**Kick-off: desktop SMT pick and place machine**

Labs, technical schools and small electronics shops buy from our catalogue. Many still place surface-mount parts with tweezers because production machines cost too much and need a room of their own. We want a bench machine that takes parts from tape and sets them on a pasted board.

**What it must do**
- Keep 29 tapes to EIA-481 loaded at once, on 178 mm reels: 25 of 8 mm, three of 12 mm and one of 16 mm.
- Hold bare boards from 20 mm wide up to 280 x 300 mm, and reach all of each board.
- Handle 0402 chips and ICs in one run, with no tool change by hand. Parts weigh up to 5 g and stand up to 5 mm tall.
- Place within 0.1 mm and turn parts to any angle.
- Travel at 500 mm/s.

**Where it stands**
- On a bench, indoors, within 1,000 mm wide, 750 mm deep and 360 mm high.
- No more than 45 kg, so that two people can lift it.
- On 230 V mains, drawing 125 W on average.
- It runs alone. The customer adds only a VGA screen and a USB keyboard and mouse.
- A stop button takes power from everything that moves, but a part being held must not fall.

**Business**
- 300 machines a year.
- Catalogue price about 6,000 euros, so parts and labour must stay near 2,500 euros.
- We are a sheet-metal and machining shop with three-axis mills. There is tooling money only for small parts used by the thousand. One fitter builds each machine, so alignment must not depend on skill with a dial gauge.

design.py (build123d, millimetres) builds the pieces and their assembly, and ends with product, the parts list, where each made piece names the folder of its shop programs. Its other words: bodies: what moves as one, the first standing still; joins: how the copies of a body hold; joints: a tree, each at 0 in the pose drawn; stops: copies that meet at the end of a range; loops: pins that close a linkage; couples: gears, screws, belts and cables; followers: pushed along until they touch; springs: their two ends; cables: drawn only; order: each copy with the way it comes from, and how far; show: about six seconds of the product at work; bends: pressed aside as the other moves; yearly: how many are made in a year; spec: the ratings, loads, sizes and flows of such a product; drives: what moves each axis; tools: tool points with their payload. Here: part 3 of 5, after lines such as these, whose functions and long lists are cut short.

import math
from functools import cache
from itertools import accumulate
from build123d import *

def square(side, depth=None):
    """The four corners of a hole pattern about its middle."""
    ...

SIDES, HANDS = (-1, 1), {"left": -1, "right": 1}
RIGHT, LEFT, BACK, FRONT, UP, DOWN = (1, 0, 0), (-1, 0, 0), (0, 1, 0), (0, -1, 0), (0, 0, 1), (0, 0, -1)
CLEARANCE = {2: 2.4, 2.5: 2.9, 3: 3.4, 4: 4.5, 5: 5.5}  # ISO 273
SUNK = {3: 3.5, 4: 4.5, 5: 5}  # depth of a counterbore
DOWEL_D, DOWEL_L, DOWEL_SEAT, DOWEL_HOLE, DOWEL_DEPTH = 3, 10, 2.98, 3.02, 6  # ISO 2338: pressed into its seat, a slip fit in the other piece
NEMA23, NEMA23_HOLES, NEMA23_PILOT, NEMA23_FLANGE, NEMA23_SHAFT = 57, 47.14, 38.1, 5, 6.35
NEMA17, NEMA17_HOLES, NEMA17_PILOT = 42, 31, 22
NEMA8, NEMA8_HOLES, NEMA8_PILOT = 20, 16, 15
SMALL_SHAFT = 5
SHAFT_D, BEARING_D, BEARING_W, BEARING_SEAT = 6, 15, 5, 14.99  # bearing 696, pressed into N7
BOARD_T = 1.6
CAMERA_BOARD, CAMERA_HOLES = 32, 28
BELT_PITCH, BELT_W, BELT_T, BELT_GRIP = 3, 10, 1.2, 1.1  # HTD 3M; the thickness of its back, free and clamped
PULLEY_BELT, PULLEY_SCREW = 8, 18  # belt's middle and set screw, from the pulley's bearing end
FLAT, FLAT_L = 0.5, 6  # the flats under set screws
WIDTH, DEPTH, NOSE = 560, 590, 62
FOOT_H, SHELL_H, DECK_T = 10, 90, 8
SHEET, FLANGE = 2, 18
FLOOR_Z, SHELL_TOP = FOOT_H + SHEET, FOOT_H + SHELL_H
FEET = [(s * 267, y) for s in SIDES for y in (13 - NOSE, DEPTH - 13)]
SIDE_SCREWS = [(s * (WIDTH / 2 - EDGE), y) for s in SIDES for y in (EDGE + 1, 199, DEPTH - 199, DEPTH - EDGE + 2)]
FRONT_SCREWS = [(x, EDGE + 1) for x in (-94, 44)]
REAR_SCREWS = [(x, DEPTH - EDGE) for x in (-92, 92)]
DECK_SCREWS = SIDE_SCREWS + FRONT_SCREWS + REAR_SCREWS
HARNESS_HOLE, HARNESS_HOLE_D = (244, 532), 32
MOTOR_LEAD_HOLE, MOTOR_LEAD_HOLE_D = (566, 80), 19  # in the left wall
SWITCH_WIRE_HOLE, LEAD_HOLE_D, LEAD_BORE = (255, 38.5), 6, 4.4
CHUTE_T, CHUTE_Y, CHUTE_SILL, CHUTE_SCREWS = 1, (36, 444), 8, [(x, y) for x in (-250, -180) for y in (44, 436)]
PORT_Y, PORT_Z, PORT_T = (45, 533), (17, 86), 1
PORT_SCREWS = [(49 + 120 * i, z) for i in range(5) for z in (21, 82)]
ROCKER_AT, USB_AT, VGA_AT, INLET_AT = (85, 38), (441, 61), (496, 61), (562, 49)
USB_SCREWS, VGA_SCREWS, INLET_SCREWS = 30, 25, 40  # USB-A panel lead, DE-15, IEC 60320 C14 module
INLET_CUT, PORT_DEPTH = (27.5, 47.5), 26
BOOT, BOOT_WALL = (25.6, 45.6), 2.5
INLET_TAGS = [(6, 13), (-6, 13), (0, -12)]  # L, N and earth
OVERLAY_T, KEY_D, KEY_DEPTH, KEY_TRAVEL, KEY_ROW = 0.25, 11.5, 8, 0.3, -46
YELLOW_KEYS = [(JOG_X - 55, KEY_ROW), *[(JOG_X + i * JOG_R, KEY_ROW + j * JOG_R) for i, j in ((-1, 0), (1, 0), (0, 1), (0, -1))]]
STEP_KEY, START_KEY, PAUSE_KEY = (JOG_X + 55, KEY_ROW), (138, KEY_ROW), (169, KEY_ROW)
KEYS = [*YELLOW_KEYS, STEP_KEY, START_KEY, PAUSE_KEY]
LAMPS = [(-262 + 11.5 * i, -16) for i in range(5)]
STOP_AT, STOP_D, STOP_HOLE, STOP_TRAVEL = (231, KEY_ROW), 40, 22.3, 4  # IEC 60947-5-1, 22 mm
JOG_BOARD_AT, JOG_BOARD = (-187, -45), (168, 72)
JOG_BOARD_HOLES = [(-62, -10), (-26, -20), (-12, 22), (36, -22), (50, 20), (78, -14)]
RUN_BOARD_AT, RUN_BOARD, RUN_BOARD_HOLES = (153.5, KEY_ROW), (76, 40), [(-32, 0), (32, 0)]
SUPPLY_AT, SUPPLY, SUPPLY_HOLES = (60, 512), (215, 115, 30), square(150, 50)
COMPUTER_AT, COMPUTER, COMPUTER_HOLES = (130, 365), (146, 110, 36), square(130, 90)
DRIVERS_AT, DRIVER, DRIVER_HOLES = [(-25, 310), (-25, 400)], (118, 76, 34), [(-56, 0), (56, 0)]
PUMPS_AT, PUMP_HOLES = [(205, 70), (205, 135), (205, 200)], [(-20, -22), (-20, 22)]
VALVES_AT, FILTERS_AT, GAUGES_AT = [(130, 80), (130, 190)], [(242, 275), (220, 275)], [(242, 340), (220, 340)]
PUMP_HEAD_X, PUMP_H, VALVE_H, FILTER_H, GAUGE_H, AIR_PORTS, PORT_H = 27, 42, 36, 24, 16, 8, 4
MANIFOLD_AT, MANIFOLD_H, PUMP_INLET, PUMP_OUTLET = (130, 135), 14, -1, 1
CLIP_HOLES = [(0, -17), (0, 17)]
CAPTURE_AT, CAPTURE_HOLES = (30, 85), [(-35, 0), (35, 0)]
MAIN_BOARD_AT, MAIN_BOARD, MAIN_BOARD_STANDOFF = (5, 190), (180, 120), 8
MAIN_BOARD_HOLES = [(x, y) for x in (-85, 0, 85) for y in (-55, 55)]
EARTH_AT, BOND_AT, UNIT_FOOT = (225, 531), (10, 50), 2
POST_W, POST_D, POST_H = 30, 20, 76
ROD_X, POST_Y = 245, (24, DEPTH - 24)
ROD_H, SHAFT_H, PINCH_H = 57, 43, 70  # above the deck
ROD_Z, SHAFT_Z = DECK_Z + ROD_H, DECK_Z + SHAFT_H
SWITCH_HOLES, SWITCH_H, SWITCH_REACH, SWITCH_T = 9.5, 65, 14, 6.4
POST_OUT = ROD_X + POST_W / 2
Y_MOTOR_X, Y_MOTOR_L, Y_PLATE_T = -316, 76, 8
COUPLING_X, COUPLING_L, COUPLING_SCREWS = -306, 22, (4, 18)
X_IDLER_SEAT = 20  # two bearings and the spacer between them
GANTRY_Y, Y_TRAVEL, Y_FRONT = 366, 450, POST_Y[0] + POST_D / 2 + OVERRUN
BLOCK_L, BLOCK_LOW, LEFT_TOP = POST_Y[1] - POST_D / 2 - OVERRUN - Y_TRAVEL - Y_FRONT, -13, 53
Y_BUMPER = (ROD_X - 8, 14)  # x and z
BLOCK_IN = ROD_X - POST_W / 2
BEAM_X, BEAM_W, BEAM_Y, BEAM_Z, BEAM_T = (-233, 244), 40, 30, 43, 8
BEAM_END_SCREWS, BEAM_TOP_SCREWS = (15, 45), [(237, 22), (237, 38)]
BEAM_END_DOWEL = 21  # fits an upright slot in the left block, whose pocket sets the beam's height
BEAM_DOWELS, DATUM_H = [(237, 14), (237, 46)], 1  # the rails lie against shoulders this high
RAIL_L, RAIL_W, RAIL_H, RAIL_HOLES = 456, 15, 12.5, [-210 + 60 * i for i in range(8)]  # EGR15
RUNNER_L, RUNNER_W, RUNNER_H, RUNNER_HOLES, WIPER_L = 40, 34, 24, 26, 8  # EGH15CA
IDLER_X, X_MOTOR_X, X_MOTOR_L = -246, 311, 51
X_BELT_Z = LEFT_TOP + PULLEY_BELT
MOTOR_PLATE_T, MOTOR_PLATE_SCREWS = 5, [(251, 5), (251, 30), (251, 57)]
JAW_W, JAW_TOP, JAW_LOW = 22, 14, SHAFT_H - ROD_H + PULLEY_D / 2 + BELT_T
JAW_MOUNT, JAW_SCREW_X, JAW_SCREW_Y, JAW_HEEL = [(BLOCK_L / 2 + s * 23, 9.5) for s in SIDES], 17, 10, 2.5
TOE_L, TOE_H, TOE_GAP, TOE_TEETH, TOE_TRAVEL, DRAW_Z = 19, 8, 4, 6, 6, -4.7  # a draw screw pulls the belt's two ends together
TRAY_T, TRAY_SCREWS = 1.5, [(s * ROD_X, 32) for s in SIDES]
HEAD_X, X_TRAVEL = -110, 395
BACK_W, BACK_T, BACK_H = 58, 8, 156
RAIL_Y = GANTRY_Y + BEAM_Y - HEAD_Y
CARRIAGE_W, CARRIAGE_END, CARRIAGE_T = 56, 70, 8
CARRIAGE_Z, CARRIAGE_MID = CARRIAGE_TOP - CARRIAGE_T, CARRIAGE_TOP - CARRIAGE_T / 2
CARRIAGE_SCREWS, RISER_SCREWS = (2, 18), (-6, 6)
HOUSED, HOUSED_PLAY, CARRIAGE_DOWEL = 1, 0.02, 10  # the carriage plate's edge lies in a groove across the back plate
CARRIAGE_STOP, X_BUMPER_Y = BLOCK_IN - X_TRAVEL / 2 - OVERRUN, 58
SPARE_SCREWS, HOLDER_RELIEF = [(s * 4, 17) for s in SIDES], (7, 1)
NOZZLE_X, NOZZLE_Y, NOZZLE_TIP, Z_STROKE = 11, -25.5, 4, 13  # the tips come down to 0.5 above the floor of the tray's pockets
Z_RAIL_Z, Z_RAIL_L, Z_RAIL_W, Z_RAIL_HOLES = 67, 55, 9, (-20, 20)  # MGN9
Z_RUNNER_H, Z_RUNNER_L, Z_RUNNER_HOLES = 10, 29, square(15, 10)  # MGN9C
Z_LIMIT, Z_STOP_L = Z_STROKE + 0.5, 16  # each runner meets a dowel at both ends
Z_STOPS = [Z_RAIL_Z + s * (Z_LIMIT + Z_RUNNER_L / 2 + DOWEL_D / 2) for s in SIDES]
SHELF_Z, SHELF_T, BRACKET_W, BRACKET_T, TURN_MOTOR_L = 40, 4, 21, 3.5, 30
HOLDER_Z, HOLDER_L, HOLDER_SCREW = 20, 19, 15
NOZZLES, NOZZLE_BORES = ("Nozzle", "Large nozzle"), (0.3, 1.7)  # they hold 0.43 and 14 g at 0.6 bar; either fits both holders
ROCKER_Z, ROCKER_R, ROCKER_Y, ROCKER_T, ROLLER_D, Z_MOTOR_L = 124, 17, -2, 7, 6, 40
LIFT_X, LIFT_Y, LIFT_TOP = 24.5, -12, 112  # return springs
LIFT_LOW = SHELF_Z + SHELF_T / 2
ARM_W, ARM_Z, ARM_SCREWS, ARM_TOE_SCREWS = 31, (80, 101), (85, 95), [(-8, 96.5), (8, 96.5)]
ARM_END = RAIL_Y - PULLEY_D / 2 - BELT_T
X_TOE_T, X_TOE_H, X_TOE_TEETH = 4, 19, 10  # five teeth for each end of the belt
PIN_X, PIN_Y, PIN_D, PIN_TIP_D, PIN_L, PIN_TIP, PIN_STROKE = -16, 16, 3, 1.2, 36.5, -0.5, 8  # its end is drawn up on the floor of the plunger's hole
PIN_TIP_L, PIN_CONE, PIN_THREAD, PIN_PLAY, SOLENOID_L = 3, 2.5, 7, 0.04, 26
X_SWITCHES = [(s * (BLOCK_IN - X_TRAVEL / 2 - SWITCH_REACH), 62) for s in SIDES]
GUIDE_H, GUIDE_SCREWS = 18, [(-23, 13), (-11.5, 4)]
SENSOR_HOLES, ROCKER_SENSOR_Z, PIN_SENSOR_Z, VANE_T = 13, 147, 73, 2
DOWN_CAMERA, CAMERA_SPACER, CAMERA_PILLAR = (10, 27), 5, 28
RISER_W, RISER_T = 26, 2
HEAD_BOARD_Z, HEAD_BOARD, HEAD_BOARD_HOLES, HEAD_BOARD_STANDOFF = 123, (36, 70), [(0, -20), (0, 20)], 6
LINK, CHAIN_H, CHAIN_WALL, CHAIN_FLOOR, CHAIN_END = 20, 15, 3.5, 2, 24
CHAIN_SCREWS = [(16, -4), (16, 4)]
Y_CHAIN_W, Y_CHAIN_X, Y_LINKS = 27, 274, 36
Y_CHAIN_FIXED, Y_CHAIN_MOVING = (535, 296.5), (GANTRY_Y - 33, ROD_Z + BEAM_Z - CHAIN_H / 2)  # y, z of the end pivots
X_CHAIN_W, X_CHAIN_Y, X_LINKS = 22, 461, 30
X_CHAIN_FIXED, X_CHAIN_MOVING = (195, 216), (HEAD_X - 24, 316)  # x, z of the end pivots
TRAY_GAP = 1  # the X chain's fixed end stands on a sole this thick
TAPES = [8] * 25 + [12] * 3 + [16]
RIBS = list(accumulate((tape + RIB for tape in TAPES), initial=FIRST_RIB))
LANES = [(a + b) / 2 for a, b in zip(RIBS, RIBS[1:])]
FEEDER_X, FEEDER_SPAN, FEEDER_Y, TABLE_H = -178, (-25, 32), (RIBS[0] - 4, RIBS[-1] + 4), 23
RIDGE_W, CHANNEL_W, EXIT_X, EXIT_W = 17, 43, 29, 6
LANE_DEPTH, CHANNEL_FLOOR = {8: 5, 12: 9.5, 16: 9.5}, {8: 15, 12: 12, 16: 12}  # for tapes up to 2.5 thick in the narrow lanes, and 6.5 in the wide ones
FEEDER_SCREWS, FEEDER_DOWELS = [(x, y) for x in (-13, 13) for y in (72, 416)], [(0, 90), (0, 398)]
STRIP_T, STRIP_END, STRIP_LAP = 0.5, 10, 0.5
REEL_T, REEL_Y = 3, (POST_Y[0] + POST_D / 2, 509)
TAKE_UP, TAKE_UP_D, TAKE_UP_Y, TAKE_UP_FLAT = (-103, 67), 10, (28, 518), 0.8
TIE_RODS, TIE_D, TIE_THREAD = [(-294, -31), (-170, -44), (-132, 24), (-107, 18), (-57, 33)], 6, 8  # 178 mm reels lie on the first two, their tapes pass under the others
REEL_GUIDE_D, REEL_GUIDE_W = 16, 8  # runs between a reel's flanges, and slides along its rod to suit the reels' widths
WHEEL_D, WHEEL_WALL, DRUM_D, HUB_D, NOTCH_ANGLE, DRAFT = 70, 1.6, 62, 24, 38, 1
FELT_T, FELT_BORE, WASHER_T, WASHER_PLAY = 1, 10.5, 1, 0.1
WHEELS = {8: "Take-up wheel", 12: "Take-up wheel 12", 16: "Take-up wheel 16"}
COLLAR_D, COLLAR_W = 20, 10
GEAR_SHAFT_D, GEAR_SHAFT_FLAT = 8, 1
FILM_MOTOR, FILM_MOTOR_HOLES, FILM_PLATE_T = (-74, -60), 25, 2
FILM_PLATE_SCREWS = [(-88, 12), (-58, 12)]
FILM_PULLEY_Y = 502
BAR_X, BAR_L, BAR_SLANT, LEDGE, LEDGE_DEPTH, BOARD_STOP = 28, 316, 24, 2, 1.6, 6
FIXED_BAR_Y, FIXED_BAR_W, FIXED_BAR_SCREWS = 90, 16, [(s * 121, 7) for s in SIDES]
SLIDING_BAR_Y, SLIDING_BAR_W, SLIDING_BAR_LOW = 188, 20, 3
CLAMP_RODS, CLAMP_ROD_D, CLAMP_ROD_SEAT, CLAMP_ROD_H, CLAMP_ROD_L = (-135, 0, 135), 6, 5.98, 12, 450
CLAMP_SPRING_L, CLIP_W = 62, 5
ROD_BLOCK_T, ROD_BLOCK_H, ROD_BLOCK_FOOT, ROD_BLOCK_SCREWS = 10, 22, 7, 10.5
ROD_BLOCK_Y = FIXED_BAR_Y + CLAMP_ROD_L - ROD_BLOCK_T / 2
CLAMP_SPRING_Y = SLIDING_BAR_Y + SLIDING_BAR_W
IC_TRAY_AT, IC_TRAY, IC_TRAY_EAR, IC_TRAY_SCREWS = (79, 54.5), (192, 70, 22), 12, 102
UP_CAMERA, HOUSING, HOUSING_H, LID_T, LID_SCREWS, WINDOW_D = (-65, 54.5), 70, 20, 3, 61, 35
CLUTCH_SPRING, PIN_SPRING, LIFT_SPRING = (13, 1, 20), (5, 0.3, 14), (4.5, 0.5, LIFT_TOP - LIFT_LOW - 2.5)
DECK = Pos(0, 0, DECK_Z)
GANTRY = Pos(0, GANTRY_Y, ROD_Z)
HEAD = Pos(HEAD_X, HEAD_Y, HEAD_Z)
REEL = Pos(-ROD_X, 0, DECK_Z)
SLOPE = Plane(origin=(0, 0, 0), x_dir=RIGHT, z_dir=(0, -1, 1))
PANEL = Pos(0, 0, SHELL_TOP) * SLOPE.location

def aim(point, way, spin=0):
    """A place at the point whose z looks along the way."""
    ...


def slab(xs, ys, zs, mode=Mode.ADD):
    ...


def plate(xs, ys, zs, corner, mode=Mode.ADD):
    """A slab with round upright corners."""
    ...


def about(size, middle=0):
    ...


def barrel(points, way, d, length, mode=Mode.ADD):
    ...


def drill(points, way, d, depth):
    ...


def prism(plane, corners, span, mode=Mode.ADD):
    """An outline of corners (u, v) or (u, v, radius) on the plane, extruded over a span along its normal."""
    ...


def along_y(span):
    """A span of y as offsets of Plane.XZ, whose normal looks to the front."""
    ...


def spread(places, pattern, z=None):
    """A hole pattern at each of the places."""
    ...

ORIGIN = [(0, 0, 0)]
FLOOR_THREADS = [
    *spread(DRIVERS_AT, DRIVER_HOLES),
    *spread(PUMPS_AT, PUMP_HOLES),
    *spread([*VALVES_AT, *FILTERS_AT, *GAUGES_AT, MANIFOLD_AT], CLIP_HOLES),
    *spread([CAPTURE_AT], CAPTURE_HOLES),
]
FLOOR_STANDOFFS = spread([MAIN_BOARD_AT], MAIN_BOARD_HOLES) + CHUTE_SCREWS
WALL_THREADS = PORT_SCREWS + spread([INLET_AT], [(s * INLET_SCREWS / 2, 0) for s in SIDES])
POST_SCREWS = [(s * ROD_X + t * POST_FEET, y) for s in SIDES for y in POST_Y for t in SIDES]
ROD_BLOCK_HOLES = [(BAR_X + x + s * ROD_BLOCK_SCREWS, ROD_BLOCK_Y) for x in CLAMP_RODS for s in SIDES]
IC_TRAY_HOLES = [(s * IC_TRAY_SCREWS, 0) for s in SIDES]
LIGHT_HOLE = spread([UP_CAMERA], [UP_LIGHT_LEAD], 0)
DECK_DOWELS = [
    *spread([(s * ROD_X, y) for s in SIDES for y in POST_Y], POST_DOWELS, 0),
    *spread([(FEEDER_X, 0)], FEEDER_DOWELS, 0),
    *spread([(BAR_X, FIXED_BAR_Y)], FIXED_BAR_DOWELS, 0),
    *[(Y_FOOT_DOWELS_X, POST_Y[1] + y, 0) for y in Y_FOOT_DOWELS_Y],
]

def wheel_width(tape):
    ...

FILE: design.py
def make_inlet():
    """Switched and fused; x runs along the wall, y up."""
    with BuildPart() as inlet:
        prism(Plane.XY, [(25, 0, 5), (15, 29, 3), (-15, 29, 3), (-25, 0, 5), (-15, -29, 3), (15, -29, 3)], (0, 3))
        slab(about(INLET_CUT[0] - 0.5), about(INLET_CUT[1] - 0.5), (-PORT_DEPTH, 0))
        prism(Plane.XY, [(-12, -22, 1), (12, -22, 1), (12, -11), (7, -6), (-7, -6), (-12, -11)], (-13, 3), Mode.SUBTRACT)
        for x, y in ((-7, -16), (0, -12), (7, -16)):
            slab(about(2, x), about(4, y), (-13, 0))
        slab(about(22), (-3, 4), (2, 3), Mode.SUBTRACT)  # fuse drawer
        slab(about(18), (9, 21), (0, 3), Mode.SUBTRACT)
        drill([(s * INLET_SCREWS / 2, 0, 0) for s in SIDES], UP, CLEARANCE[3], 3)
    return inlet.part


def make_inlet_boot():
    """Stretched by 5% over the inlet's body; the live tags lie inside."""
    width, height = BOOT
    with BuildPart() as boot:
        plate(about(width + 2 * BOOT_WALL), about(height + 2 * BOOT_WALL), (-PORT_DEPTH - 12, -4), BOOT_WALL)
        slab(about(width), about(height), (-PORT_DEPTH - 10.5, -4), Mode.SUBTRACT)
        drill([(x, y, -PORT_DEPTH) for x, y in INLET_TAGS], DOWN, 3.5, 12)
    return boot.part


def make_inlet_rocker():
    with BuildPart() as rocker:
        prism(Plane.XZ, [(-9, 0), (9, 0), (9, 6.5), (0, 4.5), (-9, 4)], along_y((9, 21)))
    return rocker.part


def make_rocker_switch():
    with BuildPart() as switch:
        slab(about(21), about(15), (0, 2))
        slab(about(19), about(12.7), (-11, 0))
        prism(Plane.XZ, [(-8.3, 2), (8.3, 2), (8.3, 5.1), (0, 3.1), (-8.3, 3.1)], about(10))
        for s in SIDES:
            slab(about(0.8, s * 3.5), about(4.8), (-17.1, -11))
            prism(Plane.XZ, [(s * 9.5, -6), (s * 10.1, -PORT_T), (s * 9.5, -PORT_T)], about(6))
    return switch.part


def make_usb_socket():
    with BuildPart() as socket:
        plate(about(USB_SCREWS + 8), about(19), (-8, 0), 4)
        slab(about(20), about(19), (-PORT_DEPTH, -8))
        slab(about(14.5), about(15.5), (0, 1.5))
        for y in (-4, 4):
            slab(about(12.5), about(5.1, y), (-8, 1.5), Mode.SUBTRACT)
            slab(about(11), about(1.8, y + 1), (-8, 0.5))
        drill([(s * USB_SCREWS / 2, 0, 0) for s in SIDES], DOWN, 3, 7)
    return socket.part


def make_vga_socket():
    with BuildPart() as socket:
        plate(about(31), about(13), (-8, 0), 2)
        slab(about(19), about(12), (-PORT_DEPTH, -8))
        prism(Plane.XY, [(-7.3, -4, 2), (7.3, -4, 2), (8.6, 4, 2), (-8.6, 4, 2)], (0, 6))
        drill([(2.29 * i + 0.57 * (1 if j else -1), 1.98 * j, 6) for i in range(-2, 3) for j in (-1, 0, 1)], DOWN, 1, 4)
        drill([(s * VGA_SCREWS / 2, 0, 0) for s in SIDES], DOWN, 3, 7)
    return socket.part


def make_supply():
    length, width, height = SUPPLY
    with BuildPart() as supply:
        slab(about(length), about(width), (0, height))
        slab((length / 2 - 16, length / 2), about(width - 4), (18, height), Mode.SUBTRACT)  # terminal strip
        for i in range(10):
            slab((length / 2 - 14, length / 2 - 2), about(1.5, 9.5 * i - 42.75), (18, 24))
        for i in range(12):
            slab(about(4, 12 * i - 85), about(80), (height - 1, height), Mode.SUBTRACT)
        drill([(x, y, 0) for x, y in SUPPLY_HOLES], UP, 4, 5)
    return supply.part


def make_computer():
    length, width, height = COMPUTER
    with BuildPart() as computer:
        slab(about(length), about(width), (0, height))
        for i in range(-5, 6):
            slab(about(length), about(5, 9 * i), (height - 7, height), Mode.SUBTRACT)
        drill([(x, y, 0) for x, y in COMPUTER_HOLES], UP, 3, 6)
    return computer.part


def make_driver():
    length, width, height = DRIVER
    with BuildPart() as driver:
        slab(about(length), about(width), (0, UNIT_FOOT))
        slab(about(length - 18), (12 - width / 2, width / 2), (0, height))
        for x in (-22, 22):  # signal and power plugs
            slab(about(32, x), (-width / 2, 12 - width / 2), (0, 20))
        drill([(x, y, 0) for x, y in DRIVER_HOLES], UP, CLEARANCE[3], UNIT_FOOT)
    return driver.part


def make_capture():
    with BuildPart() as capture:
        plate(about(78), about(14), (0, UNIT_FOOT), 3)
        plate(about(60), about(34), (0, 16), 4)
        drill([(x, y, 0) for x, y in CAPTURE_HOLES], UP, CLEARANCE[3], UNIT_FOOT)
    return capture.part


def make_pump():
    """Diaphragm head, motor and rubber saddle; its two ports look up."""
    with BuildPart() as pump:
        plate((-32, -8), about(54), (0, UNIT_FOOT), 4)
        slab((-32, -8), about(30), (0, 20))
        barrel([(12, 0, 21)], LEFT, 32, 54)
        plate(about(30, PUMP_HEAD_X), about(32), (4, PUMP_H), 4)
        barrel([(PUMP_HEAD_X, s * AIR_PORTS, PUMP_H) for s in SIDES], UP, 6, PORT_H)
        drill([(x, y, 0) for x, y in PUMP_HOLES], UP, CLEARANCE[3], UNIT_FOOT)
    return pump.part


def air_unit(width, height, ports):
    """A valve, manifold, filter or sensor on a foot with two screws; its ports look up."""
    with BuildPart() as unit:
        plate(about(width), about(42), (0, UNIT_FOOT), 3)
        plate(about(width), about(26), (0, height), 3)
        barrel([(0, s * AIR_PORTS, height) for s in ports], UP, 6, PORT_H)
        drill([(x, y, 0) for x, y in CLIP_HOLES], UP, CLEARANCE[3], UNIT_FOOT)
    return unit.part


def make_earth_lug():
    with BuildPart() as lug:
        barrel(ORIGIN, UP, 8, 0.8)
        slab((-9, 0), about(4), (0, 0.8))
        slab((-16, -8), about(4), (0, 4))
        drill(ORIGIN, UP, 4.3, 0.8)
    return lug.part


# ================================================================ how the drag chains lie
def chain_pivots(fixed, moving, links):
    """Pivots (along, height) of a chain that runs back from its fixed end, turns half a circle and runs on to its moving end."""
    rise = (moving[1] - fixed[1]) / 2
    radius = abs(rise)

    def point(run, straight):
        turn = min(max(run - straight, 0) / radius, math.pi)
        past = max(run - straight - math.pi * radius, 0)
        return fixed[0] - min(run, straight) - radius * math.sin(turn) + past, fixed[1] + rise * (1 - math.cos(turn))

    straight = (links * LINK - math.pi * radius + fixed[0] - moving[0]) / 2
    for _ in range(4):
        run, pivots = 0, [fixed]
        for _ in range(links):
            for _ in range(4):
                run += LINK - math.dist(point(run, straight), pivots[-1])
            pivots.append(point(run, straight))
        straight += (pivots[-1][0] - moving[0]) / 2
    return pivots


def chain_bends(pivots):
    """The angle at each link's first pivot."""
    turns = [0] + [math.degrees(math.atan2(abs(b[1] - a[1]), a[0] - b[0])) for a, b in zip(pivots, pivots[1:])]
    return [b - a for a, b in zip(turns, turns[1:])]


CHAINS = {
    "y": dict(fixed=Y_CHAIN_FIXED, moving=Y_CHAIN_MOVING, links=Y_LINKS, ends=("frame", "gantry"), axis=RIGHT, place=lambda u, z: Vector(Y_CHAIN_X, u, z)),
    "x": dict(fixed=X_CHAIN_FIXED, moving=X_CHAIN_MOVING, links=X_LINKS, ends=("gantry", "head"), axis=BACK, place=lambda u, z: Vector(u, X_CHAIN_Y, z)),
}


def chain_at(name, travel=0):
    chain = CHAINS[name]
    return chain_pivots(chain["fixed"], (chain["moving"][0] + travel, chain["moving"][1]), chain["links"])


def chain_planes(name):
    """A plane for the fixed end, each link and the moving end."""
    chain = CHAINS[name]
    points = [chain["place"](*pivot) for pivot in chain_at(name)]
    onward = chain["place"](1, 0) - chain["place"](0, 0)
    heads = [-onward, *[b - a for a, b in zip(points, points[1:])], onward]
    return [Plane(point, x_dir=head, z_dir=head.cross(Vector(chain["axis"]))) for point, head in zip(points[:1] + points, heads)]


def chain_bodies(name):
    chain = CHAINS[name]
    return [chain["ends"][0], *[f"{name} link {i + 1}" for i in range(chain["links"])], chain["ends"][1]]


# ================================================================ where each copy goes, in the order of assembly
PLACES, BODIES, JOINS = {}, {"frame": []}, []


def each(value, count):
    return value if isinstance(value, list) else [value] * count


def put(piece, places, way=None, travel=40, on="frame", **joins):
    """A step that adds copies of a piece to a body, coming from a way; a keyword such as press names what each is joined to."""
    places, known = each(places, 1), PLACES.setdefault(piece, [])
    names = [f"{piece}-{len(known) + i + 1}" for i in range(len(places))]
    known += places
    for name, body in zip(names, each(on, len(names))):
        BODIES.setdefault(body, []).append(name)
    for kind, others in joins.items():
        JOINS.extend([name, other, kind] for name, other in zip(names, each(others, len(names))))
    if isinstance(way, str):
        return {"put": names, "in_place": way}
    if isinstance(way, list):
        return {"put": names, "path": way}
    return {"put": names, "from": way, "travel": travel} if way else {"put": names}


def unit(first, *others):
    """The parts of one bought unit go in together."""
    return {**first, "put": [name for step in (first, *others) for name in step["put"]]}


def screws(kind, size, length, frame, points, way, on="frame", via=None):
    """Screws whose heads bear at the points of a frame, driven along the way; via leads on from where they are started.

    Set screws, and those on gantry and head that have no nylon patch, go in with medium threadlocker.
    """
    places = [frame * aim(point, tuple(-Vector(way))) for point in points]
    out = Plane(places[0]).z_dir
    return put(f"{kind} screw M{size}x{length}", places, [tuple(out * (length + 5)), *each(via, 1)] if via else tuple(out), length + 1, on)


def dowels(frame, points, way, seat, on="frame", length=DOWEL_L, sunk=DOWEL_L / 2):
    """Dowels that are pressed into a face of the seat, from the way that it looks."""
    return put(f"Dowel {DOWEL_D}x{length}", [frame * aim(point, way) * Pos(0, 0, -sunk) for point in points], way, 2 * length, on, press=seat)


def group(name, way, travel, *steps):
    arrival = {"path": way} if isinstance(way, list) else {"from": way, "travel": travel}
    return {"group": name, "steps": list(steps)}, {"put": [f"@{name}"], **arrival}


def bearing(place, way, housing, on, shaft, turns_with):
    return unit(put("Bearing outer ring", place, way, 45, on, press=housing), put("Bearing inner ring", place, on=turns_with, press=shaft))


def pulley(piece, place, way, on, flat=SHAFT_D / 2 - FLAT):
    return put(piece, place, way, 40, on), screws("Set", 4, 8, place, [(flat + 8, 0, PULLEY_SCREW)], LEFT, on)


def limit_switches(places, way, travel, on="frame"):
    return [unit(put("Limit switch", place, way, travel, on), put("Limit lever", place, on=on)) for place in places]


def flange_nuts(piece, spots, way):
    return put("Clinch nut", [aim((x, y, SHELL_TOP - SHEET), DOWN) for x, y in spots], way, SHELL_H, press=f"{piece}-1")


def earth_lug(place):
    """On a clinch nut in the floor."""
    return put("Earth lug", place, UP, 20), put("Toothed washer", place * Pos(0, 0, 0.8), UP, 20), screws("Pan", 4, 6, place, [(0, 0, 1.3)], DOWN)


def chain_nuts(piece, plane, along, z, on):
    """Under the sheet that carries an end of the X chain."""
    return put("Clinch nut M3", [aim((*tuple(plane.from_local_coords((along * u, v)))[:2], z), DOWN) for u, v in CHAIN_SCREWS], DOWN, 5, on, press=f"{piece}-1")


def on_panel(spots, depth=0):
    return [PANEL * Pos(x, y, -depth) for x, y in spots]


def key_board(piece, at, holes, keys, *lamps):
    """A board behind the panel with its keys; keys are (piece, place on the panel)."""
    spots, board = spread([at], holes), f"{piece}-1"
    return (
        put("Standoff M3x8", [place * Rot(180, 0, 0) for place in on_panel(spots)], OUTWARD, 12, press="Front panel-1"),
        *group(
            piece.lower(), [(0, 12, -12), (0, 70, 0), (30 if at[0] < 0 else 0, 0, 0.1), (0, 0, 120)], 0,
            put(piece, on_panel([at], KEY_DEPTH + BOARD_T)),
            *[unit(put("Key switch", on_panel([spot], KEY_DEPTH), OUTWARD, 15, solder=board), put(key, on_panel([spot], KEY_DEPTH), on=f"key {KEYS.index(spot) + 1}")) for key, spot in keys],
            *[put("Lamp", on_panel(spots, KEY_DEPTH), OUTWARD, 15, solder=board) for spots in lamps],
        ),
        screws("Pan", 3, 6, PANEL, [(x, y, -KEY_DEPTH - BOARD_T) for x, y in spots], UP),
    )

def nozzle_unit(s):
    """Rail, bracket, motor and nozzle of the left (-1) or right (1) side."""
    side, n = ("left", 1) if s < 0 else ("right", 2)
    slide, spindle = f"{side} slide", f"{side} nozzle"
    rail, axis = HEAD * aim((s * NOZZLE_X, 0, Z_RAIL_Z), FRONT, 90), HEAD * Pos(s * NOZZLE_X, NOZZLE_Y)
    motor = axis * aim((0, 0, SHELF_Z + SHELF_T), DOWN, 90)
    holder = axis * Pos(0, 0, HOLDER_Z) * Rot(0, 0, -90)
    return (
        unit(put("Z rail", rail, FRONT, 30, "head"), put("Z runner", rail, on=slide)),
        screws("Cap", 3, 8, rail, [(x, 0, 3) for x in Z_RAIL_HOLES], DOWN, "head"),
        put("Nozzle bracket", axis * Pos(0, 0, SHELF_Z), FRONT, 40, slide),
        screws("Button", 3, 6, rail, [(z, x, Z_RUNNER_H + BRACKET_T) for x, z in Z_RUNNER_HOLES], DOWN, slide),
        unit(put("Turn motor", motor, UP, 120, slide), put("Turn rotor", motor, on=spindle)),
        screws("Cap", 2, 6, axis, [(x, y, SHELF_Z) for x, y in square(NEMA8_HOLES)], UP, slide),
        put("Nozzle holder", holder, DOWN, 40, spindle),
        screws("Set", 3, 3, holder, [(SMALL_SHAFT / 2 - FLAT + 3, 0, HOLDER_SCREW)], LEFT, spindle),
        put("Spring post M2", axis * aim((s * BRACKET_W / 2, LIFT_Y - NOZZLE_Y, LIFT_LOW), (s, 0, 0)), (s, 0, 0), 10, slide),
        put("Rotary union", axis * Pos(0, 0, SHELF_Z + SHELF_T + TURN_MOTOR_L), UP, 80, slide, press=f"Turn motor-{n}"),
        unit(put(NOZZLES[n - 1], axis * Pos(0, 0, NOZZLE_TIP), DOWN, 30, spindle, snap=f"Nozzle holder-{n}"), put(f"{NOZZLES[n - 1]} collar", axis * Pos(0, 0, NOZZLE_TIP), on=spindle)),
    )


def post_unit(s, end):
    """A post with its two bearings; end is 0 at the front and 1 at the rear."""
    piece, side = ("Left post", "left") if s < 0 else ("Right post", "right")
    at = DECK * Pos(s * ROD_X, POST_Y[end])
    shaft, body = ("Cross shaft-1", "cross shaft") if end else (f"Y idler axle-{1 + (s > 0)}", f"{side} idler")
    return group(
        f"{side} post {end + 1}", UP, 40,
        put(piece, at),
        *[bearing(at * aim((t * POST_W / 2, 0, SHAFT_H), (-t, 0, 0)), (t, 0, 0), f"{piece}-{end + 1}", "frame", shaft, body) for t in SIDES],
    )


def y_pulleys(s):
    """Idler and rear pulley of one side."""
    idler, out = "left idler" if s < 0 else "right idler", (s, 0, 0)
    return (
        put("Y idler axle", aim((s * BLOCK_IN, POST_Y[0], SHAFT_Z), out, 90 * s), (-s, 0, 0), 56, idler),
        *pulley("Pulley", aim((s * POST_OUT, POST_Y[0], SHAFT_Z), out, 90 * s), out, idler),
        *pulley("Pulley", aim((s * POST_OUT, POST_Y[1], SHAFT_Z), out, 90 * s), out, "cross shaft"),
    )


def y_belt(s):
    """Belt and clamp of one side; the draw screw sets 60 N of tension, and the clamp screws lock it once the gantry is square."""
    toes = JAWS[s] * Pos(0, 0, JAW_LOW - BELT_GRIP)
    return (
        put("Y belt", aim((s * (POST_OUT + PULLEY_BELT), POST_Y[0], SHAFT_Z), RIGHT), "wound"),
        *group(
            "left toes" if s < 0 else "right toes", [(0, 0, -5), (0, -100, 0), (25 * s, 0, 0), (0, 0, 150)], 0,
            put("Y belt toe", toes, on="gantry"),
            put("Y belt tensioner", toes, (0, s, 0), 10, "gantry"),
            screws("Cap", 3, 30, toes, [(PULLEY_BELT, -TOE_GAP / 2 - TOE_L, DRAW_Z)], BACK, "gantry"),
        ),
        screws("Cap", 4, 25, JAWS[s], [(JAW_SCREW_X, t * JAW_SCREW_Y, JAW_TOP) for t in SIDES], DOWN, "gantry", via=(0, 0, 80)),
    )


def take_up_stack():
    """A drive washer at each rib of the feeder, and a wheel with its felt ring at each lane."""
    for y, tape in zip(RIBS, TAPES + [None]):
        face, travel = y + WASHER_T / 2, TAKE_UP_Y[1] + 5 - y
        yield put("Drive washer", on_take_up(face), BACK, travel, "take-up")
        if tape:
            yield put(WHEELS[tape], on_take_up(face, BACK, -NOTCH_ANGLE), BACK, travel, "take-up")
            yield put("Felt ring", on_take_up(face + wheel_width(tape), BACK), BACK, travel, "take-up")


def on_take_up(y, way=FRONT, spin=0):
    return REEL * aim((TAKE_UP[0], y, TAKE_UP[1]), way, spin)


def collar(y, way):
    place = on_take_up(y + COLLAR_W)
    return put("Collar", place, way, 80, "take-up"), screws("Set", 5, 6, place, [(0, TAKE_UP_D / 2 - TAKE_UP_FLAT + 6, COLLAR_W / 2)], FRONT, "take-up")


def chain_end(name):
    plane, body = chain_planes(name)[-1], chain_bodies(name)[-1]
    return (
        put(f"{name.upper()} chain end", plane.location, tuple(plane.z_dir), 20, body),
        screws("Button", 3, 6, plane.location, [(u, v, CHAIN_FLOOR - CHAIN_H / 2) for u, v in CHAIN_SCREWS], DOWN, body),
    )


def chain_steps(name, fixed_side):
    planes, bodies, label = chain_planes(name), chain_bodies(name), f"{name.upper()} chain"
    floor = CHAIN_H / 2 - CHAIN_FLOOR
    return (
        put(f"{label} anchor", planes[0].location, UP, 20, bodies[0]),
        screws("Button", 3, 6, planes[0].location, [(-u, v, fixed_side * floor) for u, v in CHAIN_SCREWS], (0, 0, fixed_side), bodies[0]),
        *[put(f"{label} link", plane.location, "opened", on=body) for plane, body in zip(planes[1:-1], bodies[1:-1])],  # bought as one length
    )


OUTWARD, INWARD = tuple(SLOPE.z_dir), tuple(-SLOPE.z_dir)
FLOOR, UNDERSIDE = Pos(0, 0, FLOOR_Z), Pos(0, 0, FOOT_H)
WALL = aim((WIDTH / 2, 0, 0), RIGHT)
JAWS = {s: GANTRY * Pos(s * POST_OUT, BLOCK_L / 2) * Rot(0, 0, 90 - 90 * s) for s in SIDES}
X_RAIL = GANTRY * aim((0, BEAM_Y, BEAM_Z), DOWN)
X_MOTOR = GANTRY * Pos(X_MOTOR_X, BEAM_Y, BEAM_Z)
X_IDLER = GANTRY * Pos(IDLER_X, BEAM_Y, LEFT_TOP)
Y_MOTOR = aim((Y_MOTOR_X, POST_Y[1], SHAFT_Z), RIGHT, 90)
COUPLING = aim((COUPLING_X, POST_Y[1], SHAFT_Z), RIGHT, 90)
Y_SWITCHES = [DECK * aim((POST_OUT, y, SWITCH_H), RIGHT, spin) for y, spin in zip(POST_Y, (0, 180))]
Z_MOTOR = HEAD * aim((0, BACK_T, ROCKER_Z), FRONT, -90)
ROCKER = HEAD * aim((0, ROCKER_Y, ROCKER_Z), FRONT)
ROLLERS = {side: ROCKER * Pos(s * ROCKER_R, 0, ROCKER_T) for side, s in HANDS.items()}
SOLENOID = HEAD * Pos(PIN_X, PIN_Y, GUIDE_H)
HEAD_CAMERA = HEAD * aim((*DOWN_CAMERA, CARRIAGE_Z), DOWN)
DECK_BOND = DECK * aim((*BOND_AT, -DECK_T), DOWN)
DECK_CAMERA = DECK * Pos(*UP_CAMERA)
HEAD_BOARD_FRAME = HEAD * aim((0, CARRIAGE_END, HEAD_BOARD_Z), BACK, 180)
FILM_DRIVE = REEL * aim((FILM_MOTOR[0], REEL_Y[1], FILM_MOTOR[1]), FRONT)
FILM_BELT_ANGLE = math.degrees(math.atan2(TAKE_UP[1] - FILM_MOTOR[1], TAKE_UP[0] - FILM_MOTOR[0]))
FEEDER, CLAMP = DECK * Pos(FEEDER_X, 0), DECK * Pos(BAR_X, 0)
CAMERA_CORNERS = [Pos(x, y) for x, y in square(CAMERA_HOLES)]
SPRING_CLIPS = [f"spring clip {i + 1}" for i in range(len(CLAMP_RODS))]
CLUTCH_Y = RIBS[-1] + WASHER_T / 2
CHUTE = UNDERSIDE * Pos(0, 0, CHUTE_SILL)
UNDER_GANTRY = [(x, y) for x, y in DECK_SCREWS if 0 < y - GANTRY_Y < BLOCK_L]

SHELL_STEPS = [
    put("Tub", UNDERSIDE),
    flange_nuts("Tub", SIDE_SCREWS, [(0, 0, -10), (0, DEPTH + 10, 0)]),
    put("Clinch nut", [FLOOR * Pos(x, y) for x, y in [*FEET, EARTH_AT, BOND_AT]], [(0, 0, 10), (0, DEPTH + NOSE, 0)], press="Tub-1"),
    put("Clinch nut M3", [UNDERSIDE * aim((x, y, 0), DOWN) for x, y in FLOOR_THREADS], DOWN, 5, press="Tub-1"),
    put("Clinch nut M3", [aim((WIDTH / 2 - SHEET, y, z), LEFT) for y, z in WALL_THREADS], [(-30, 0, 0), (0, 0, SHELL_H)], press="Tub-1"),
    *group("front panel", FRONT, 90, put("Front panel", Pos(0, 0, SHELL_TOP), weld="Tub-1"), flange_nuts("Front panel", FRONT_SCREWS, DOWN)),  # TIG, corner seams
    *group("rear wall", BACK, 30, put("Rear wall", Pos(0, DEPTH, SHELL_TOP), weld="Tub-1"), flange_nuts("Rear wall", REAR_SCREWS, DOWN)),
    put("Standoff M3x8", [UNDERSIDE * Pos(x, y) for x, y in FLOOR_STANDOFFS], DOWN, 10, press="Tub-1"),
    put("Foot", [UNDERSIDE * Pos(x, y) for x, y in FEET], DOWN, 10),
    screws("Pan", 4, 10, UNDERSIDE, [(x, y, -5) for x, y in FEET], UP),
    *key_board("Jog board", JOG_BOARD_AT, JOG_BOARD_HOLES, [*[("Yellow key", spot) for spot in YELLOW_KEYS], ("Green key", STEP_KEY)], LAMPS),
    *key_board("Run board", RUN_BOARD_AT, RUN_BOARD_HOLES, [("Green key", START_KEY), ("Red key", PAUSE_KEY)]),
    put("Overlay", PANEL, OUTWARD, 15, glue="Front panel-1"),
    unit(put("Stop body", on_panel([STOP_AT], -OVERLAY_T), OUTWARD, 20), put("Stop mushroom", on_panel([STOP_AT], -OVERLAY_T), on="stop button")),
    put("Stop contacts", on_panel([STOP_AT], SHEET), [(0, 10, -10), (0, 80, 0), (0, 0, 100)]),
    put("Tape chute", CHUTE, [(0, 0, 1), (17, 0, 0), (0, 0, 100)]),
    screws("Pan", 3, 5, CHUTE, [(x, y, CHUTE_T) for x, y in CHUTE_SCREWS], DOWN),
    put("Power supply", FLOOR * Pos(*SUPPLY_AT), UP, 100),
    screws("Pan", 4, 6, UNDERSIDE, spread([SUPPLY_AT], SUPPLY_HOLES, 0), UP),
    put("Computer", FLOOR * Pos(*COMPUTER_AT), UP, 100),
    screws("Pan", 3, 6, UNDERSIDE, spread([COMPUTER_AT], COMPUTER_HOLES, 0), UP),
    put("Stepper driver", [FLOOR * Pos(*at) for at in DRIVERS_AT], UP, 100),
    put("Video capture", FLOOR * Pos(*CAPTURE_AT), UP, 100),
    put("Pump", [FLOOR * Pos(*at) for at in PUMPS_AT], UP, 100),
    put("Valve", [FLOOR * Pos(*at) * Rot(0, 0, 180 * i) for i, at in enumerate(VALVES_AT)], UP, 100),  # their blow ports face the manifold
    put("Manifold", FLOOR * Pos(*MANIFOLD_AT), UP, 100),
    put("Filter", [FLOOR * Pos(*at) for at in FILTERS_AT], [(0, 0, FILTER_H + 2 * PORT_H), (100, 0, 0)]),  # they are changed through the opening behind the port plate
    put("Vacuum sensor", [FLOOR * Pos(*at) for at in GAUGES_AT], UP, 100),
    screws("Pan", 3, 6, FLOOR, [(x, y, UNIT_FOOT) for x, y in FLOOR_THREADS], DOWN),
    put("Main board", UNDERSIDE * Pos(*MAIN_BOARD_AT, MAIN_BOARD_STANDOFF), UP, 100),
    screws("Pan", 3, 6, UNDERSIDE, spread([MAIN_BOARD_AT], MAIN_BOARD_HOLES, MAIN_BOARD_STANDOFF + BOARD_T), DOWN),
    put("Wall bushing", aim((-WIDTH / 2, *MOTOR_LEAD_HOLE), LEFT), LEFT, 10, snap="Tub-1"),
    *earth_lug(FLOOR * Pos(*EARTH_AT, 2)),
    *earth_lug(FLOOR * Pos(*BOND_AT, 2)),
    unit(put("Mains inlet", WALL * Pos(*INLET_AT), RIGHT, 30), put("Mains rocker", WALL * Pos(*INLET_AT))),
    screws("Pan", 3, 8, WALL, [(y, z, 3) for y, z in WALL_THREADS if (y, z) not in PORT_SCREWS], DOWN),
    put("Inlet boot", WALL * Pos(*INLET_AT), [(-24, 0, 0), (0, 0, SHELL_H)], press="Mains inlet-1"),
    *group(
        "ports", RIGHT, 30,
        put("Port plate", WALL),
        put("Computer switch", WALL * Pos(*ROCKER_AT, PORT_T) * Rot(0, 0, 90), RIGHT, 20, snap="Port plate-1"),
        put("USB socket", WALL * Pos(*USB_AT), LEFT, 10),
        put("VGA socket", WALL * Pos(*VGA_AT), LEFT, 10),
        screws("Pan", 3, 6, WALL, [(y + s * pitch / 2, z, PORT_T) for (y, z), pitch in ((USB_AT, USB_SCREWS), (VGA_AT, VGA_SCREWS)) for s in SIDES], DOWN),
    ),
    screws("Pan", 3, 5, WALL, [(y, z, PORT_T) for y, z in PORT_SCREWS], DOWN),
]

DECK_STEPS = [
    put("Deck", DECK),
    dowels(DECK, DECK_DOWELS, UP, "Deck-1"),
    put("Lead bush", DECK * Pos(*SWITCH_WIRE_HOLE), UP, 12, snap="Deck-1"),
    put("Light bush", DECK * Pos(*LIGHT_HOLE), UP, 12, snap="Deck-1"),
    put("Toothed washer", DECK_BOND, DOWN, 10),  # bites through the anodising
    put("Earth lug", DECK_BOND * Pos(0, 0, 0.5), DOWN, 10),
    screws("Cap", 4, 8, DECK_BOND, [(0, 0, 1.3)], DOWN),
    *[step for s in SIDES for end in (0, 1) for step in post_unit(s, end)],
    screws("Cap", 5, 12, DECK, [(x, y, SUNK[5] - DECK_T) for x, y in POST_SCREWS], UP),
    put("Bumper", [aim((s * Y_BUMPER[0], POST_Y[0] + POST_D / 2, ROD_Z + Y_BUMPER[1]), BACK) for s in SIDES], BACK, 10, glue=["Left post-1", "Right post-1"]),
    put("Deck bushing", DECK * Pos(*HARNESS_HOLE), UP, 15, snap="Deck-1"),
    put("Feeder block", FEEDER, UP),
    screws("Cap", 4, 10, FEEDER, [(x, y, SUNK[4] - DECK_T) for x, y in FEEDER_SCREWS], UP),
    *[put(f"Lane spring {width}", [FEEDER * Pos(0, y, CHANNEL_FLOOR[tape]) for y, tape in zip(LANES, TAPES) if tape == width], UP, 15) for width in sorted(set(TAPES))],
    put("Peel strip", FEEDER * Pos(0, 0, TABLE_H), UP, 10),
    screws("Button", 2.5, 6, FEEDER, [(x, y, z) for x, z in ((0, TABLE_H + STRIP_T), (EXIT_X, TABLE_H)) for y in RIBS], DOWN),
    put("Long pillar", [DECK_CAMERA * corner * aim((0, 0, -DECK_T), DOWN) for corner in CAMERA_CORNERS], DOWN, 10),
    put("Camera", DECK_CAMERA * Pos(0, 0, -DECK_T - CAMERA_PILLAR - BOARD_T), DOWN, 30),
    screws("Pan", 2, 4, DECK_CAMERA, [(x, y, -DECK_T - CAMERA_PILLAR - BOARD_T) for x, y in square(CAMERA_HOLES)], UP),
    put("Short pillar", [DECK_CAMERA * corner for corner in CAMERA_CORNERS], UP, 10),
    put("Up light", DECK_CAMERA * Pos(0, 0, CAMERA_SPACER), UP, 10),
    screws("Pan", 2, 4, DECK_CAMERA, [(x, y, CAMERA_SPACER + BOARD_T) for x, y in square(CAMERA_HOLES)], DOWN),
    put("Camera housing", DECK_CAMERA, UP),
    *group("lid", UP, 10, put("Camera lid", DECK_CAMERA * Pos(0, 0, HOUSING_H)), put("Window", DECK_CAMERA * Pos(0, 0, HOUSING_H), DOWN, 5, glue="Camera lid-1")),
    screws("Pan", 2.5, 30, DECK_CAMERA, [(x, y, HOUSING_H + LID_T) for x, y in square(LID_SCREWS)], DOWN),
    *group(
        "board clamp", UP, 40,
        put("Fixed bar", CLAMP * Pos(0, FIXED_BAR_Y)),
        put("Clamp rod", [CLAMP * aim((x, FIXED_BAR_Y, CLAMP_ROD_H), BACK) for x in CLAMP_RODS], BACK, 20, press="Fixed bar-1"),
        put("Rod clip", CLAMP * aim((0, SLIDING_BAR_Y, CLAMP_ROD_H), FRONT), BACK, 360, "stop clip"),
        *group(
            "sliding bar", BACK, 360,
            put("Sliding bar", CLAMP * Pos(0, SLIDING_BAR_Y), on="sliding bar"),
            put("Clamp bushing", [CLAMP * aim((x, SLIDING_BAR_Y, CLAMP_ROD_H), BACK) for x in CLAMP_RODS], FRONT, 22, "sliding bar", glue="Sliding bar-1"),
        ),
        put("Clamp spring", [CLAMP * aim((x, CLAMP_SPRING_Y, CLAMP_ROD_H), BACK) for x in CLAMP_RODS], BACK, 340, "sliding bar"),
        put("Rod clip", [CLAMP * aim((x, CLAMP_SPRING_Y + CLAMP_SPRING_L + CLIP_W, CLAMP_ROD_H), FRONT) for x in CLAMP_RODS], BACK, 280, SPRING_CLIPS),
        put("Rod block", [CLAMP * Pos(x, ROD_BLOCK_Y) for x in CLAMP_RODS], BACK, 15),
        screws("Set", 3, 6, CLAMP, [(x, ROD_BLOCK_Y, CLAMP_ROD_H + CLAMP_ROD_D / 2 + 6) for x in CLAMP_RODS], DOWN),
    ),
    screws("Cap", 5, 25, CLAMP, spread([(0, FIXED_BAR_Y)], FIXED_BAR_SCREWS, TABLE_H - 5.5), DOWN),
    screws("Cap", 3, 10, DECK, [(x, y, ROD_BLOCK_FOOT - SUNK[3]) for x, y in ROD_BLOCK_HOLES], DOWN),
    put("IC tray", DECK * Pos(*IC_TRAY_AT), UP),
    screws("Cap", 4, 16, DECK, spread([IC_TRAY_AT], IC_TRAY_HOLES, IC_TRAY_EAR - 4), DOWN),
]

HEAD_STEPS = [
    put("Back plate", HEAD, on="head"),
    dowels(HEAD, [(s * NOZZLE_X, 0, z) for s in SIDES for z in Z_STOPS], FRONT, "Back plate-1", "head", Z_STOP_L, BACK_T - HOUSED),
    screws("Cap", 3, 8, HEAD, [(x, 0, z) for x, z in SPARE_SCREWS], BACK, "head"),
    put("Carriage plate", HEAD * Pos(0, 0, CARRIAGE_Z), BACK, 10, "head"),
    dowels(HEAD, [(CARRIAGE_DOWEL, BACK_T - HOUSED, CARRIAGE_MID)], FRONT, "Carriage plate-1", "head"),
    *[put("Bumper", HEAD * aim((s * CARRIAGE_STOP, X_BUMPER_Y, CARRIAGE_MID), (s, 0, 0)), (s, 0, 0), 10, "head", glue="Carriage plate-1") for s in SIDES],
    screws("Cap", 3, 12, HEAD, [(x, SUNK[3], CARRIAGE_MID) for x in CARRIAGE_SCREWS], BACK, "head"),
    put("Belt arm", HEAD, BACK, 10, "head"),
    screws("Cap", 3, 12, HEAD, [(0, SUNK[3], z) for z in ARM_SCREWS], BACK, "head"),
    *group(
        "drag unit", DOWN, 70,
        put("Pin guide", HEAD * Pos(PIN_X, PIN_Y), on="head"),
        put("Pin bush", HEAD * Pos(PIN_X, PIN_Y), DOWN, 15, "head", press="Pin guide-1"),
        unit(put("Solenoid", SOLENOID, UP, 10, "head"), put("Coil tags", SOLENOID, on="head"), put("Plunger", SOLENOID, on="drag pin")),
        put("Pin spring", SOLENOID * Pos(0, 0, SOLENOID_L), UP, 25, "head"),
        put("Lock nut M3", SOLENOID * Pos(0, 0, SOLENOID_L + PIN_SPRING[2]), UP, 10, "drag pin"),
        put("Drag pin", HEAD * Pos(PIN_X, PIN_Y, PIN_TIP), DOWN, 40, "drag pin"),
    ),
    screws("Cap", 3, 10, HEAD, [(x, SUNK[3], z) for x, z in GUIDE_SCREWS], BACK, "head"),
    put("Fork sensor", HEAD * aim((PIN_X, BACK_T, PIN_SENSOR_Z), BACK, 180), LEFT, 30, "head"),
    screws("Cap", 2, 6, HEAD, [(PIN_X + s * SENSOR_HOLES / 2, BACK_T + 2, PIN_SENSOR_Z) for s in SIDES], FRONT, "head"),
    unit(put("Z motor", Z_MOTOR, BACK, 30, "head"), put("Z rotor", Z_MOTOR, on="rocker")),
    screws("Cap", 3, 8, HEAD, [(x, SUNK[3], ROCKER_Z + z) for x, z in square(NEMA17_HOLES)], BACK, "head"),
    put("Rocker", ROCKER, FRONT, 15, "rocker"),
    screws("Set", 3, 5, ROCKER, [(0, FLAT - SMALL_SHAFT / 2 - 5, ROCKER_T / 2)], BACK, "rocker"),
    *[unit(put("Roller stud", place, FRONT, 10, "rocker"), put("Roller", place * Pos(0, 0, 0.7), on=f"{side} roller")) for side, place in ROLLERS.items()],
    put("Fork sensor", HEAD * aim((0, 0, ROCKER_SENSOR_Z), FRONT), UP, 20, "head"),
    screws("Cap", 2, 6, HEAD, [(s * SENSOR_HOLES / 2, -2, ROCKER_SENSOR_Z) for s in SIDES], BACK, "head"),
    *nozzle_unit(-1),
    *nozzle_unit(1),
    put("Spring post M3", [HEAD * aim((s * LIFT_X, 0, LIFT_TOP), FRONT) for s in SIDES], FRONT, 10, "head"),
    *[put("Lift spring", HEAD * Pos(s * LIFT_X, LIFT_Y, LIFT_LOW + 1), (s, 0, 0), 15, "head") for s in SIDES],
]

DOWN_CAMERA_STEPS = [
    put("Short pillar", [HEAD_CAMERA * corner for corner in CAMERA_CORNERS], DOWN, 10, "head"),
    put("Camera", HEAD_CAMERA * Pos(0, 0, CAMERA_SPACER), DOWN, 40, "head"),
    put("Long pillar", [HEAD_CAMERA * corner * Pos(0, 0, CAMERA_SPACER + BOARD_T) for corner in CAMERA_CORNERS], DOWN, 10, "head"),
    put("Down light", HEAD_CAMERA * Pos(0, 0, CAMERA_SPACER + BOARD_T + CAMERA_PILLAR), DOWN, 10, "head"),
    screws("Pan", 2, 4, HEAD_CAMERA, [(x, y, CAMERA_SPACER + 2 * BOARD_T + CAMERA_PILLAR) for x, y in square(CAMERA_HOLES)], DOWN, "head"),
]

GANTRY_STEPS = [
    put("Beam", GANTRY * Pos(0, BEAM_Y, BEAM_Z), on="gantry"),
    unit(put("X rail", X_RAIL, DOWN, 10, "gantry"), put("X runner", X_RAIL * Pos(HEAD_X, 0), on="head"), put("X wiper", [X_RAIL * Pos(HEAD_X + s * (RUNNER_L + WIPER_L) / 2, 0) for s in SIDES], on="head")),
    {**screws("Cap", 3, 16, X_RAIL, [(x, 0, 8) for x in RAIL_HOLES if x < 0], DOWN, "gantry"), "aside": {name: (200, 0, 0) for name in ("X runner-1", "X wiper-1", "X wiper-2")}},
    screws("Cap", 3, 16, X_RAIL, [(x, 0, 8) for x in RAIL_HOLES if x > 0], DOWN, "gantry"),
    dowels(GANTRY, [(BEAM_X[0], BEAM_END_DOWEL, BEAM_Z + BEAM_T / 2)], LEFT, "Beam-1", "gantry"),
    put("Left block", GANTRY * Pos(-ROD_X, 0), LEFT, 10, "gantry"),
    screws("Cap", 4, 35, GANTRY, [(-POST_OUT, y, BEAM_Z + BEAM_T / 2) for y in BEAM_END_SCREWS], RIGHT, "gantry"),
    put("Right block", GANTRY * Pos(ROD_X, 0), DOWN, 10, "gantry"),
    dowels(GANTRY, [(x, y, BEAM_Z) for x, y in BEAM_DOWELS], UP, "Right block-1", "gantry"),
    screws("Cap", 4, 16, GANTRY, [(x, y, BEAM_Z + BEAM_T) for x, y in BEAM_TOP_SCREWS], DOWN, "gantry"),
    put("Y bushing", [GANTRY * aim((s * ROD_X, 2, 0), BACK) for s in SIDES], FRONT, 62, "gantry", glue=["Left block-1", "Right block-1"]),
    put("Bumper", [GANTRY * aim((s * Y_BUMPER[0], BLOCK_L, Y_BUMPER[1]), BACK) for s in SIDES], BACK, 10, "gantry", glue=["Left block-1", "Right block-1"]),
    put("Belt jaw", JAWS[-1], LEFT, 10, "gantry"),
    put("Belt jaw", JAWS[1], RIGHT, 10, "gantry"),
    *[screws("Cap", 3, 20, jaw, [(JAW_W - 6.5, y - BLOCK_L / 2, z) for y, z in JAW_MOUNT], LEFT, "gantry") for jaw in JAWS.values()],
    put("X motor plate", X_MOTOR, RIGHT, 30, "gantry"),
    screws("Cap", 4, 12, GANTRY, [(x, y, BEAM_Z + MOTOR_PLATE_T) for x, y in MOTOR_PLATE_SCREWS], DOWN, "gantry"),
    unit(put("X motor", X_MOTOR, DOWN, 25, "gantry"), put("X rotor", X_MOTOR, on="x rotor")),
    screws("Cap", 4, 10, X_MOTOR, [(x, y, -NEMA23_FLANGE) for x, y in square(NEMA23_HOLES)], UP, "gantry"),
    *pulley("Motor pulley", GANTRY * aim((X_MOTOR_X, BEAM_Y, X_BELT_Z + PULLEY_BELT), DOWN), UP, "x rotor", NEMA23_SHAFT / 2 - FLAT),
    *group(
        "x idler", UP, 25,
        put("X idler axle", X_IDLER * Pos(0, 0, -X_IDLER_SEAT), on="x idler"),
        bearing(X_IDLER * Pos(0, 0, -X_IDLER_SEAT), UP, "Left block-1", "gantry", "X idler axle-1", "x idler"),
        put("Bearing spacer", X_IDLER * Pos(0, 0, BEARING_W - X_IDLER_SEAT), UP, 45, "gantry"),
        bearing(X_IDLER * Pos(0, 0, -BEARING_W), UP, "Left block-1", "gantry", "X idler axle-1", "x idler"),
    ),
    *pulley("Pulley", X_IDLER, UP, "x idler"),
    *chain_end("y"),
    *group("head", FRONT, 80, *HEAD_STEPS),
    screws("Cap", 4, 8, HEAD, spread([(0, RAIL_Y)], square(RUNNER_HOLES), CARRIAGE_Z + SUNK[4]), UP, "head"),
    *DOWN_CAMERA_STEPS,
    *limit_switches([HEAD * Pos(x, y, CARRIAGE_Z - SWITCH_T) * Rot(0, 0, 180 * (x < 0)) for x, y in X_SWITCHES], DOWN, 40, "head"),
    screws("Cap", 2, 10, HEAD, spread(X_SWITCHES, [(0, s * SWITCH_HOLES / 2) for s in SIDES], CARRIAGE_Z - SWITCH_T), UP, "head"),
    put("X belt", GANTRY * Pos(IDLER_X, BEAM_Y, X_BELT_Z), "wound", on="gantry"),
    put("X belt toe", HEAD * aim((0, ARM_END + BELT_GRIP, ARM_Z[1]), FRONT), [(0, 2, 0), (60, 0, 0), (0, 0, 30)], on="head"),
    screws("Cap", 3, 10, HEAD, [(x, ARM_END + BELT_GRIP + X_TOE_T, z) for x, z in ARM_TOE_SCREWS], FRONT, "head"),
    *group(
        "riser", BACK, 20,
        put("Chain riser", HEAD, on="head"),
        chain_nuts("Chain riser", chain_planes("x")[-1], 1, X_CHAIN_MOVING[1] - CHAIN_H / 2 - RISER_T, "head"),
        put("Standoff M3x6", [HEAD_BOARD_FRAME * Pos(x, y) for x, y in HEAD_BOARD_HOLES], FRONT, 8, "head", press="Chain riser-1"),
        put("Head board", HEAD_BOARD_FRAME * Pos(0, 0, HEAD_BOARD_STANDOFF), BACK, 50, "head"),
        screws("Pan", 3, 6, HEAD_BOARD_FRAME, [(x, y, HEAD_BOARD_STANDOFF + BOARD_T) for x, y in HEAD_BOARD_HOLES], DOWN, "head"),
    ),
    screws("Cap", 3, 8, HEAD, [(x, CARRIAGE_END + RISER_T, CARRIAGE_MID) for x in RISER_SCREWS], FRONT, "head"),
    *group(
        "chain tray", BACK, 50,
        put("Chain tray", GANTRY * Pos(0, BLOCK_L), on="gantry"),
        chain_nuts("Chain tray", chain_planes("x")[0], -1, X_CHAIN_FIXED[1] - CHAIN_H / 2 - TRAY_GAP - TRAY_T, "gantry"),
    ),
    screws("Cap", 3, 8, GANTRY, [(x, BLOCK_L + TRAY_T, z) for x, z in TRAY_SCREWS], FRONT, "gantry"),
    *chain_end("x"),
    *chain_steps("x", 1),
]

REEL_STEPS = [
    put("Rear reel plate", REEL * Pos(0, REEL_Y[1])),
    unit(put("Flanged outer ring", on_take_up(REEL_Y[1] + REEL_T), BACK, 8, press="Rear reel plate-1"), put("Flanged inner ring", on_take_up(REEL_Y[1] + REEL_T), on="take-up", press="Take-up shaft-1")),
    put("Film motor plate", FILM_DRIVE, FRONT, 10),
    screws("Pan", 3, 5, REEL, [(x, REEL_Y[1] - FILM_PLATE_T, z) for x, z in FILM_PLATE_SCREWS], BACK),
    unit(put("Film motor", FILM_DRIVE, BACK, 35), put("Film motor shaft", FILM_DRIVE, on="film motor")),
    screws("Pan", 3, 6, FILM_DRIVE, [(x, y, FILM_PLATE_T) for x, y in square(FILM_MOTOR_HOLES)], DOWN),
    *pulley("Film pulley", FILM_DRIVE * Pos(0, 0, REEL_Y[1] - FILM_PULLEY_Y), FRONT, "film motor", GEAR_SHAFT_D / 2 - GEAR_SHAFT_FLAT),
    *group(
        "take-up", FRONT, 15,
        put("Take-up shaft", REEL * Pos(TAKE_UP[0], TAKE_UP_Y[0], TAKE_UP[1]) * Rot(0, 0, 90), on="take-up"),
        *collar(RIBS[0] - WASHER_T / 2 - COLLAR_W, FRONT),
        *take_up_stack(),
        put("Clutch spring", on_take_up(CLUTCH_Y, BACK), BACK, 95, "take-up"),
        *collar(CLUTCH_Y + CLUTCH_SPRING[2], BACK),
        *pulley("Take-up pulley", on_take_up(FILM_PULLEY_Y, FRONT, 90), BACK, "take-up", TAKE_UP_D / 2 - TAKE_UP_FLAT),
    ),
    put("Film belt", FILM_DRIVE * Pos(0, 0, REEL_Y[1] - FILM_PULLEY_Y + PULLEY_BELT) * Rot(0, 0, FILM_BELT_ANGLE), "wound"),
    put("Tie rod", [REEL * aim((x, REEL_Y[1], z), FRONT) for x, z in TIE_RODS], FRONT, 30),
    screws("Pan", 3, 10, REEL, [(x, REEL_Y[1] + REEL_T, z) for x, z in TIE_RODS], FRONT),
    *[put("Reel guide", [REEL * aim((x, y - REEL_GUIDE_W / 2, z), BACK) for x, z in TIE_RODS[:2]], FRONT, y - 30) for y in reversed(LANES)],
    *group(
        "front reel plate", FRONT, 15,
        put("Front reel plate", REEL * Pos(0, REEL_Y[0])),
        unit(put("Flanged outer ring", on_take_up(REEL_Y[0], BACK), FRONT, 8, press="Front reel plate-1"), put("Flanged inner ring", on_take_up(REEL_Y[0], BACK), on="take-up", press="Take-up shaft-1")),
    ),
    screws("Pan", 3, 10, REEL, [(x, REEL_Y[0], z) for x, z in TIE_RODS], BACK),
]
